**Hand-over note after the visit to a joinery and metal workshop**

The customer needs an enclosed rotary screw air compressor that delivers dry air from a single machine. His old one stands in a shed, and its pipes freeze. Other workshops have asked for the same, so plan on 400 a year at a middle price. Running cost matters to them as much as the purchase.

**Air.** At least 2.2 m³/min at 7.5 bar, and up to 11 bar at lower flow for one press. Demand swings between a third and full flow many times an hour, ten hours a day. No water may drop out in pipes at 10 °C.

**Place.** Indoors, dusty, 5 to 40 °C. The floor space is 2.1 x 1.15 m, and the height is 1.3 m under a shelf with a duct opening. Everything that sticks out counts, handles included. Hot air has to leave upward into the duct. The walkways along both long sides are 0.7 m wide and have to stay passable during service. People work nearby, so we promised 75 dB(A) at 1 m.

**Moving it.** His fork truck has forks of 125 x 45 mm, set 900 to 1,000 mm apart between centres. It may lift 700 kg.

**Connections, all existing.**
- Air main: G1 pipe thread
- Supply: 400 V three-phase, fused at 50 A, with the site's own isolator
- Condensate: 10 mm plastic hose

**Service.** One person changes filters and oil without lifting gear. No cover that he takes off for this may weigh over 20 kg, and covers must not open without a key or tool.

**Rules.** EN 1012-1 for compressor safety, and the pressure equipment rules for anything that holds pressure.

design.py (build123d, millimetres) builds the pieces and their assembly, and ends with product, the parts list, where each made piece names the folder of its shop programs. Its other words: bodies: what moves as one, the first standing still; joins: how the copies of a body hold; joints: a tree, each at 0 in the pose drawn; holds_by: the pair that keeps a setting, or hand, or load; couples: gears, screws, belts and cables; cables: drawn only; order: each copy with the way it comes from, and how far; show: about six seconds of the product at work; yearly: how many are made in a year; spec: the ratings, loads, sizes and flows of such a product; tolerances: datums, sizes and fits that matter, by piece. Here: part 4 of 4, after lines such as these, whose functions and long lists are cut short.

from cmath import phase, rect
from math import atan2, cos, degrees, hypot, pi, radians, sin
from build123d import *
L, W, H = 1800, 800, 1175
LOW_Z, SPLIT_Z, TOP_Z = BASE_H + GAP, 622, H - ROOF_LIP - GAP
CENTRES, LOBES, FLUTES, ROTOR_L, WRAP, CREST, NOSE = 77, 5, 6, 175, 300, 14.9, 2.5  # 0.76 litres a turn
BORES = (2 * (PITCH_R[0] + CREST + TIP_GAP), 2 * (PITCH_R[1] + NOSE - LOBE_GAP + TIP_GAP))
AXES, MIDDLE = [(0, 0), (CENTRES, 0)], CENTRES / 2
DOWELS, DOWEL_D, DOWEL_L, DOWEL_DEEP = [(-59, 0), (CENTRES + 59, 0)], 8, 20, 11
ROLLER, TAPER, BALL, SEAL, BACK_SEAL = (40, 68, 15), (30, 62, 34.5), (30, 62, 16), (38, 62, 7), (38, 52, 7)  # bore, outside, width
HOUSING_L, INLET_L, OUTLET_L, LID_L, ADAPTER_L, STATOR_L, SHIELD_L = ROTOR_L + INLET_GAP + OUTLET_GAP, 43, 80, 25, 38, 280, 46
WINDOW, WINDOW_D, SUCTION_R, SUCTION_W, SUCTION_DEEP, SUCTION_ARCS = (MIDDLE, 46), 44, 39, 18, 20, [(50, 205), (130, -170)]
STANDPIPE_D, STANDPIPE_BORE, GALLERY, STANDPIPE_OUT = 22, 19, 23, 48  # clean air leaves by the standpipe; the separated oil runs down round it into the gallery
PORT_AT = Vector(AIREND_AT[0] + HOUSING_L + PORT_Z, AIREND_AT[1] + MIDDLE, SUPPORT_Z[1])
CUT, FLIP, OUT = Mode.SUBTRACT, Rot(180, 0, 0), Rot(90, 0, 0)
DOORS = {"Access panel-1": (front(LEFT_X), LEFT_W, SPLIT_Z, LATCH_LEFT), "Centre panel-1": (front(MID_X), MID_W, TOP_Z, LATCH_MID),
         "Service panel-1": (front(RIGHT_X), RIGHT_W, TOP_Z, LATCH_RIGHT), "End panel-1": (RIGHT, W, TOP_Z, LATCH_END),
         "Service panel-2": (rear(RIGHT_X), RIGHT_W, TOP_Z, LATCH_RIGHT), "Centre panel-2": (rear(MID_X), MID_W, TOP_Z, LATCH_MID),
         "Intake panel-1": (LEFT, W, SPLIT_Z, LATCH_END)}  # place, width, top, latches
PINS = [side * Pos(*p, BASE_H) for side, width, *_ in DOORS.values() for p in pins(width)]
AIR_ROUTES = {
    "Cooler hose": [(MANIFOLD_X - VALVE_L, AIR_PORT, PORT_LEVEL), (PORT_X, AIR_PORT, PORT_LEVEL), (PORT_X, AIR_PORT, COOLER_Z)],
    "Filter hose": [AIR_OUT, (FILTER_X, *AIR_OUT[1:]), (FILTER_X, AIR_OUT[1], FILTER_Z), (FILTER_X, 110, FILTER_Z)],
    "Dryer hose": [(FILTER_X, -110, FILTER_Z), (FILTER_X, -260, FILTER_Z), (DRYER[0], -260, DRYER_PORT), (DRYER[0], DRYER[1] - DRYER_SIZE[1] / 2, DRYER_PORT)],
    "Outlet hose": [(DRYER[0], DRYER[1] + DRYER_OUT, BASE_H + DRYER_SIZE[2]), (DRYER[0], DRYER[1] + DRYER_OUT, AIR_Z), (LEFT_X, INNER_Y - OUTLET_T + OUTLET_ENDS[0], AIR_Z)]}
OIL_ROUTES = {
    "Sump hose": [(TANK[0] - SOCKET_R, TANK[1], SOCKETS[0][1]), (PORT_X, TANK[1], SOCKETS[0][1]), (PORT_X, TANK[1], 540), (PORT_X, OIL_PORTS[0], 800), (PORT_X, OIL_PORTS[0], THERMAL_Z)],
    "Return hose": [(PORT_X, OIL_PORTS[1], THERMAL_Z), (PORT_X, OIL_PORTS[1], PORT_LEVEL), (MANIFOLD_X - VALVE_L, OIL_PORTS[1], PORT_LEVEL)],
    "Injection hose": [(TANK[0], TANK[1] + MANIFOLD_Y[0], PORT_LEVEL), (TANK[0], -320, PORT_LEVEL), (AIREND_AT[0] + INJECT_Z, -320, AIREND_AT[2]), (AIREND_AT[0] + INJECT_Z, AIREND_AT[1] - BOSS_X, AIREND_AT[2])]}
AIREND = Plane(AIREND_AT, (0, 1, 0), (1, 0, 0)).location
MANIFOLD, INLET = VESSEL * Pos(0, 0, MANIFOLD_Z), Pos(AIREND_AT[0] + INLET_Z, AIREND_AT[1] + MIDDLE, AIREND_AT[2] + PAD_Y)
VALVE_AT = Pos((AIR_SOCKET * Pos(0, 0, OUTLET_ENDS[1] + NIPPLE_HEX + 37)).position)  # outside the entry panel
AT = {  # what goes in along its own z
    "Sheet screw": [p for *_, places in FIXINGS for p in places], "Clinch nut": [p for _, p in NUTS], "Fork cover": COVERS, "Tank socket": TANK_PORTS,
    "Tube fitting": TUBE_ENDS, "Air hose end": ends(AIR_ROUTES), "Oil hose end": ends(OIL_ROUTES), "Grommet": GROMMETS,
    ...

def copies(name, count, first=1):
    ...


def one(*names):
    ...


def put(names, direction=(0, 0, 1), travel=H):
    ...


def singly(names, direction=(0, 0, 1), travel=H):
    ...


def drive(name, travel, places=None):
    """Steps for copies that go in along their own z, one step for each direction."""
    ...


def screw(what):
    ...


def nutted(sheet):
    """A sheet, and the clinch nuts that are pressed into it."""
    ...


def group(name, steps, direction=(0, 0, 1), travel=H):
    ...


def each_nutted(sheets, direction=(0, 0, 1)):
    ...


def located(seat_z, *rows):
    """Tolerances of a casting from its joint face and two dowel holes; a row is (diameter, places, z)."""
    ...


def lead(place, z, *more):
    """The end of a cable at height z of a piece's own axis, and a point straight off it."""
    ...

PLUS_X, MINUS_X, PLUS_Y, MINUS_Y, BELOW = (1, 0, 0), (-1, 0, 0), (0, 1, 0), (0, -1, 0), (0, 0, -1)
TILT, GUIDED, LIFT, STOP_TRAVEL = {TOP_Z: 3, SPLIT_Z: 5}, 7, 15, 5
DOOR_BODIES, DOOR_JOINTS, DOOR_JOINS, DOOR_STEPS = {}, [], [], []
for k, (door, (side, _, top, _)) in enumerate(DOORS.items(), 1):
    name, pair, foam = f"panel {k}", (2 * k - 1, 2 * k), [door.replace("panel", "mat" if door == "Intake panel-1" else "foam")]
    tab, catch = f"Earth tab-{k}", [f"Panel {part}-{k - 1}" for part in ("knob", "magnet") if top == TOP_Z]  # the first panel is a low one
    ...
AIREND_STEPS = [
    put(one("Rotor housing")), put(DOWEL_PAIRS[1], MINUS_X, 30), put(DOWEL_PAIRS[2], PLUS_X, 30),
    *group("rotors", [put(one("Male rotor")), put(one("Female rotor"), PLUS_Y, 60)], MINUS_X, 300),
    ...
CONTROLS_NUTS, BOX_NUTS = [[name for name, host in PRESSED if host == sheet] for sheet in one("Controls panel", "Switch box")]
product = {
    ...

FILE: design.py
    "tolerances": {"Rotor housing": located(HOUSING_L, (DOWEL_D, DOWELS, HOUSING_L - 5), (DOWEL_D, DOWELS, 5), *[(d, [axis], ROTOR_L / 2) for d, axis in zip(BORES, AXES)]),
                   "Inlet housing": located(INLET_L, (DOWEL_D, DOWELS, 5), (ROLLER[1], AXES, 5)),
                   "Discharge housing": located(0, (DOWEL_D, DOWELS, 5), (TAPER[1], AXES, OUTLET_L - 5)),
                   "Motor adapter": located(ADAPTER_L, (DOWEL_D, DOWELS, ADAPTER_L - 5))},
    "spec": {"size": [None, None, H], "grams": 620000, "volts": 400, "watts": 22500, "ip": 20, "mates": [["Outlet valve-1", "G1"]],
             "loads": [{"joint": "male", "newton_metres": 55}, {"in": "Tank shell-1", "bar": 14}],
             "flows": [{"of": "air", "bar": 0, "in": lead(INLET, 330)[0], "out": lead(AIREND * Pos(*WINDOW), -10)[0], "bore": 19},
                       {"of": "air", "bar": 7.5, "in": lead(Pos(PORT_AT), 20)[0], "out": lead(VALVE_AT * OUT, -19)[0], "open": {"outlet": 0}, "shut": {"outlet": 90}}]},

    "order": [
        *group("base", [*nutted("Base-1"), put(copies("Fork channel", 3), BELOW, 100), put(copies("Locator pin", len(PINS)), travel=20),
                        put(copies("Earth lug", len(DOORS), 4), travel=20), *screw("straps"),
                        *[put([f"Mount plate-{n}", f"Mount rubber-{n}", f"Mount socket-{n}"], travel=40) for n in (1, 2, 3)], *drive("Base nut", 30),
                        put(copies("Drain union", 2), PLUS_X, 20), put(copies("Drain nut", 2), MINUS_X, 20), put(one("Drain plug", "Drain cap"), PLUS_X, 25)]),
        *group("airend", AIREND_STEPS), *drive("Mount screw", 20),
        put(["Column-1", "Column-2", "Column-4"]), *each_nutted(["Column-3"]), *screw("columns"),
        {"group": "baffle", "steps": nutted("Motor baffle-1")}, {"put": ["@baffle"], "path": [[-70, 0, 0], [0, 0, H]]}, *screw("baffle"),
        *group("bay", [*nutted("Cone deck-1"), *group("drive wall", nutted("Drive wall-1"), MINUS_X, 120), *group("divider", nutted("Divider wall-1"), PLUS_X, 120), *screw("walls")]),
        *screw("deck"), *screw("duct"), *drive("Grommet", 15), put(one("Inlet cone")), *screw("cone"),
        *group("blower", [*nutted("Blower beam-1"), put(one("Fan motor", "Fan shaft"), MINUS_Y, 50), *drive("Fan screw", 30), *drive("Fan nut", 13),
                          *singly(one("Blower wheel", "Hub washer", "Hub screw"), BELOW, 60)]), *screw("beam"),
        *each_nutted(copies("Cooler support", 2)), *screw("supports"),
        *group("cooler", [put(one("Cooler")), put(one("Thermal valve"), BELOW, 20), *drive("Thermal screw", 25),
                          *drive("Air hose end", 20, AT["Air hose end"][1:3]), *drive("Oil hose end", 20, AT["Oil hose end"][1:3])]), *screw("cooler"),
        *group("switch box", [put(one("Switch box")), *[{"put": BOX_NUTS[n::2], "path": [[8, 0, 0], [0, 0, z], [-40, 0, 0]]} for n, z in ((0, 40), (1, -40))],
                              put(copies("Cable gland", 2, 2) + copies("Small gland", 3), BELOW, 20),
                              {"put": copies("Gland nut", 2, 2) + copies("Small gland nut", 3), "path": [[0, 0, 50], [-130, 0, 0]]}], MINUS_X, 100),
        put(one("Power block", "Blower starter", "Fuse holder", "Earth lug") + ["Earth lug-3"], MINUS_X, 130), *screw("electrics"), put(one("Switch lid"), MINUS_X, 30), *screw("lid"),
        put(["Corner post-2", "Corner post-3"]), *each_nutted(["Corner post-1", "Corner post-4"]), *screw("posts"),
        {"group": "rail", "steps": nutted("End rail-3")}, {"put": ["@rail"], "path": [[70, 0, 0], [0, 0, H]]}, *each_nutted(["Front rail-1"]), *screw("rails"),
        {"group": "outlet", "steps": [put(one("Outlet rail")), put(one("Outlet socket"), MINUS_Y, 40), *nutted("Outlet rail-1")[1:]]},
        {"put": ["@outlet"], "path": [[0, -7, 0], [0, 0, H]]}, *screw("outlet"),
        put(one("Line filters"), PLUS_X, 40), *drive("Filter screw", 20),
        {"put": one("Dryer"), "path": [[0, 0, 25], [0, W, 0]]}, *screw("dryer"), put(one("Transducer"), travel=20), put(one("Separator", "Oil filter"), travel=STANDPIPE_OUT + 2),
        # A hose comes with its ends crimped on, and these are screwed in by their swivels
        *[step for end in ("Air hose end", "Oil hose end") for step in drive(end, 20, AT[end][:1] + AT[end][3:])], *singly(one(*AIR_ROUTES, *OIL_ROUTES), travel=30),
        *[put([f"Motor guard-{n}", f"Blower guard-{n}"], direction, 50) for n, direction in ((1, MINUS_Y), (2, PLUS_Y))], *screw("guards"),
        *group("controls", [put(one("Controls panel")), put(CONTROLS_NUTS[:1], travel=10),
                            *[{"put": CONTROLS_NUTS[n:n + 2], "path": [[0, -8, 0], [x, 0, 0], [0, 40, 0]]} for n, x in ((1, 40), (3, -40))],
                            put(one("Keypad", "Keypad screen"), MINUS_Y, 40), put(one("Display"), MINUS_Y, 70), put(one("Stop body", "Stop head"), MINUS_Y, 30),
                            *singly(one("Keypad clamp", "Display clamp", "Stop nut", "Stop contacts"), PLUS_Y, 70),
                            put(["Earth lug-2"], BELOW, 10), *screw("earth")], MINUS_Y, 100),
        *screw("controls"), {"put": one("Inverter"), "path": [[-8, 0, 0], [0, 6, 0], [0, 0, H]]},
        *[{"put": step["put"], "path": [[-300, 0, 0], [0, 0, H]]} for step in screw("inverter")],
        *group("roof", [put(one("Roof")), *each_nutted(copies("Long rail", 2) + ["End rail-1"], BELOW), put(["End rail-2"], BELOW, 30), put(copies("Roof foam", 2), BELOW, 30)], travel=100), *screw("roof"),
        *group("entry", [put(one("Entry panel")), put(one("Cable gland"), PLUS_Y, 20), put(one("Gland nut"), MINUS_Y, 30)], PLUS_Y, 50),
        put(one("Upper panel"), MINUS_X, 50), *screw("panels"), put(one("Outlet nipple"), PLUS_Y, 30), put(one("Outlet valve", "Outlet handle"), PLUS_Y, 30), *DOOR_STEPS,
        *drive("Fork cover", 20), *screw("covers")],
    "show": [
        {"move": {f"latch {n}": 90 for n in range(5, 9)}, "seconds": 0.5}, {"move": {f"panel {n}.turn": TILT[TOP_Z] for n in (3, 4)}, "seconds": 0.6},
        {"move": {f"panel {n}.turn": 0 for n in (3, 4)}, "seconds": 0.6}, {"move": {f"latch {n}": 0 for n in range(5, 9)}, "seconds": 0.5},
        {"light": True, "seconds": 0.3}, {"move": {"male": 2160, "blower": 1440}, "seconds": 3, "steady": True}, {"move": {"stop": STOP_TRAVEL}, "seconds": 0.5}]}
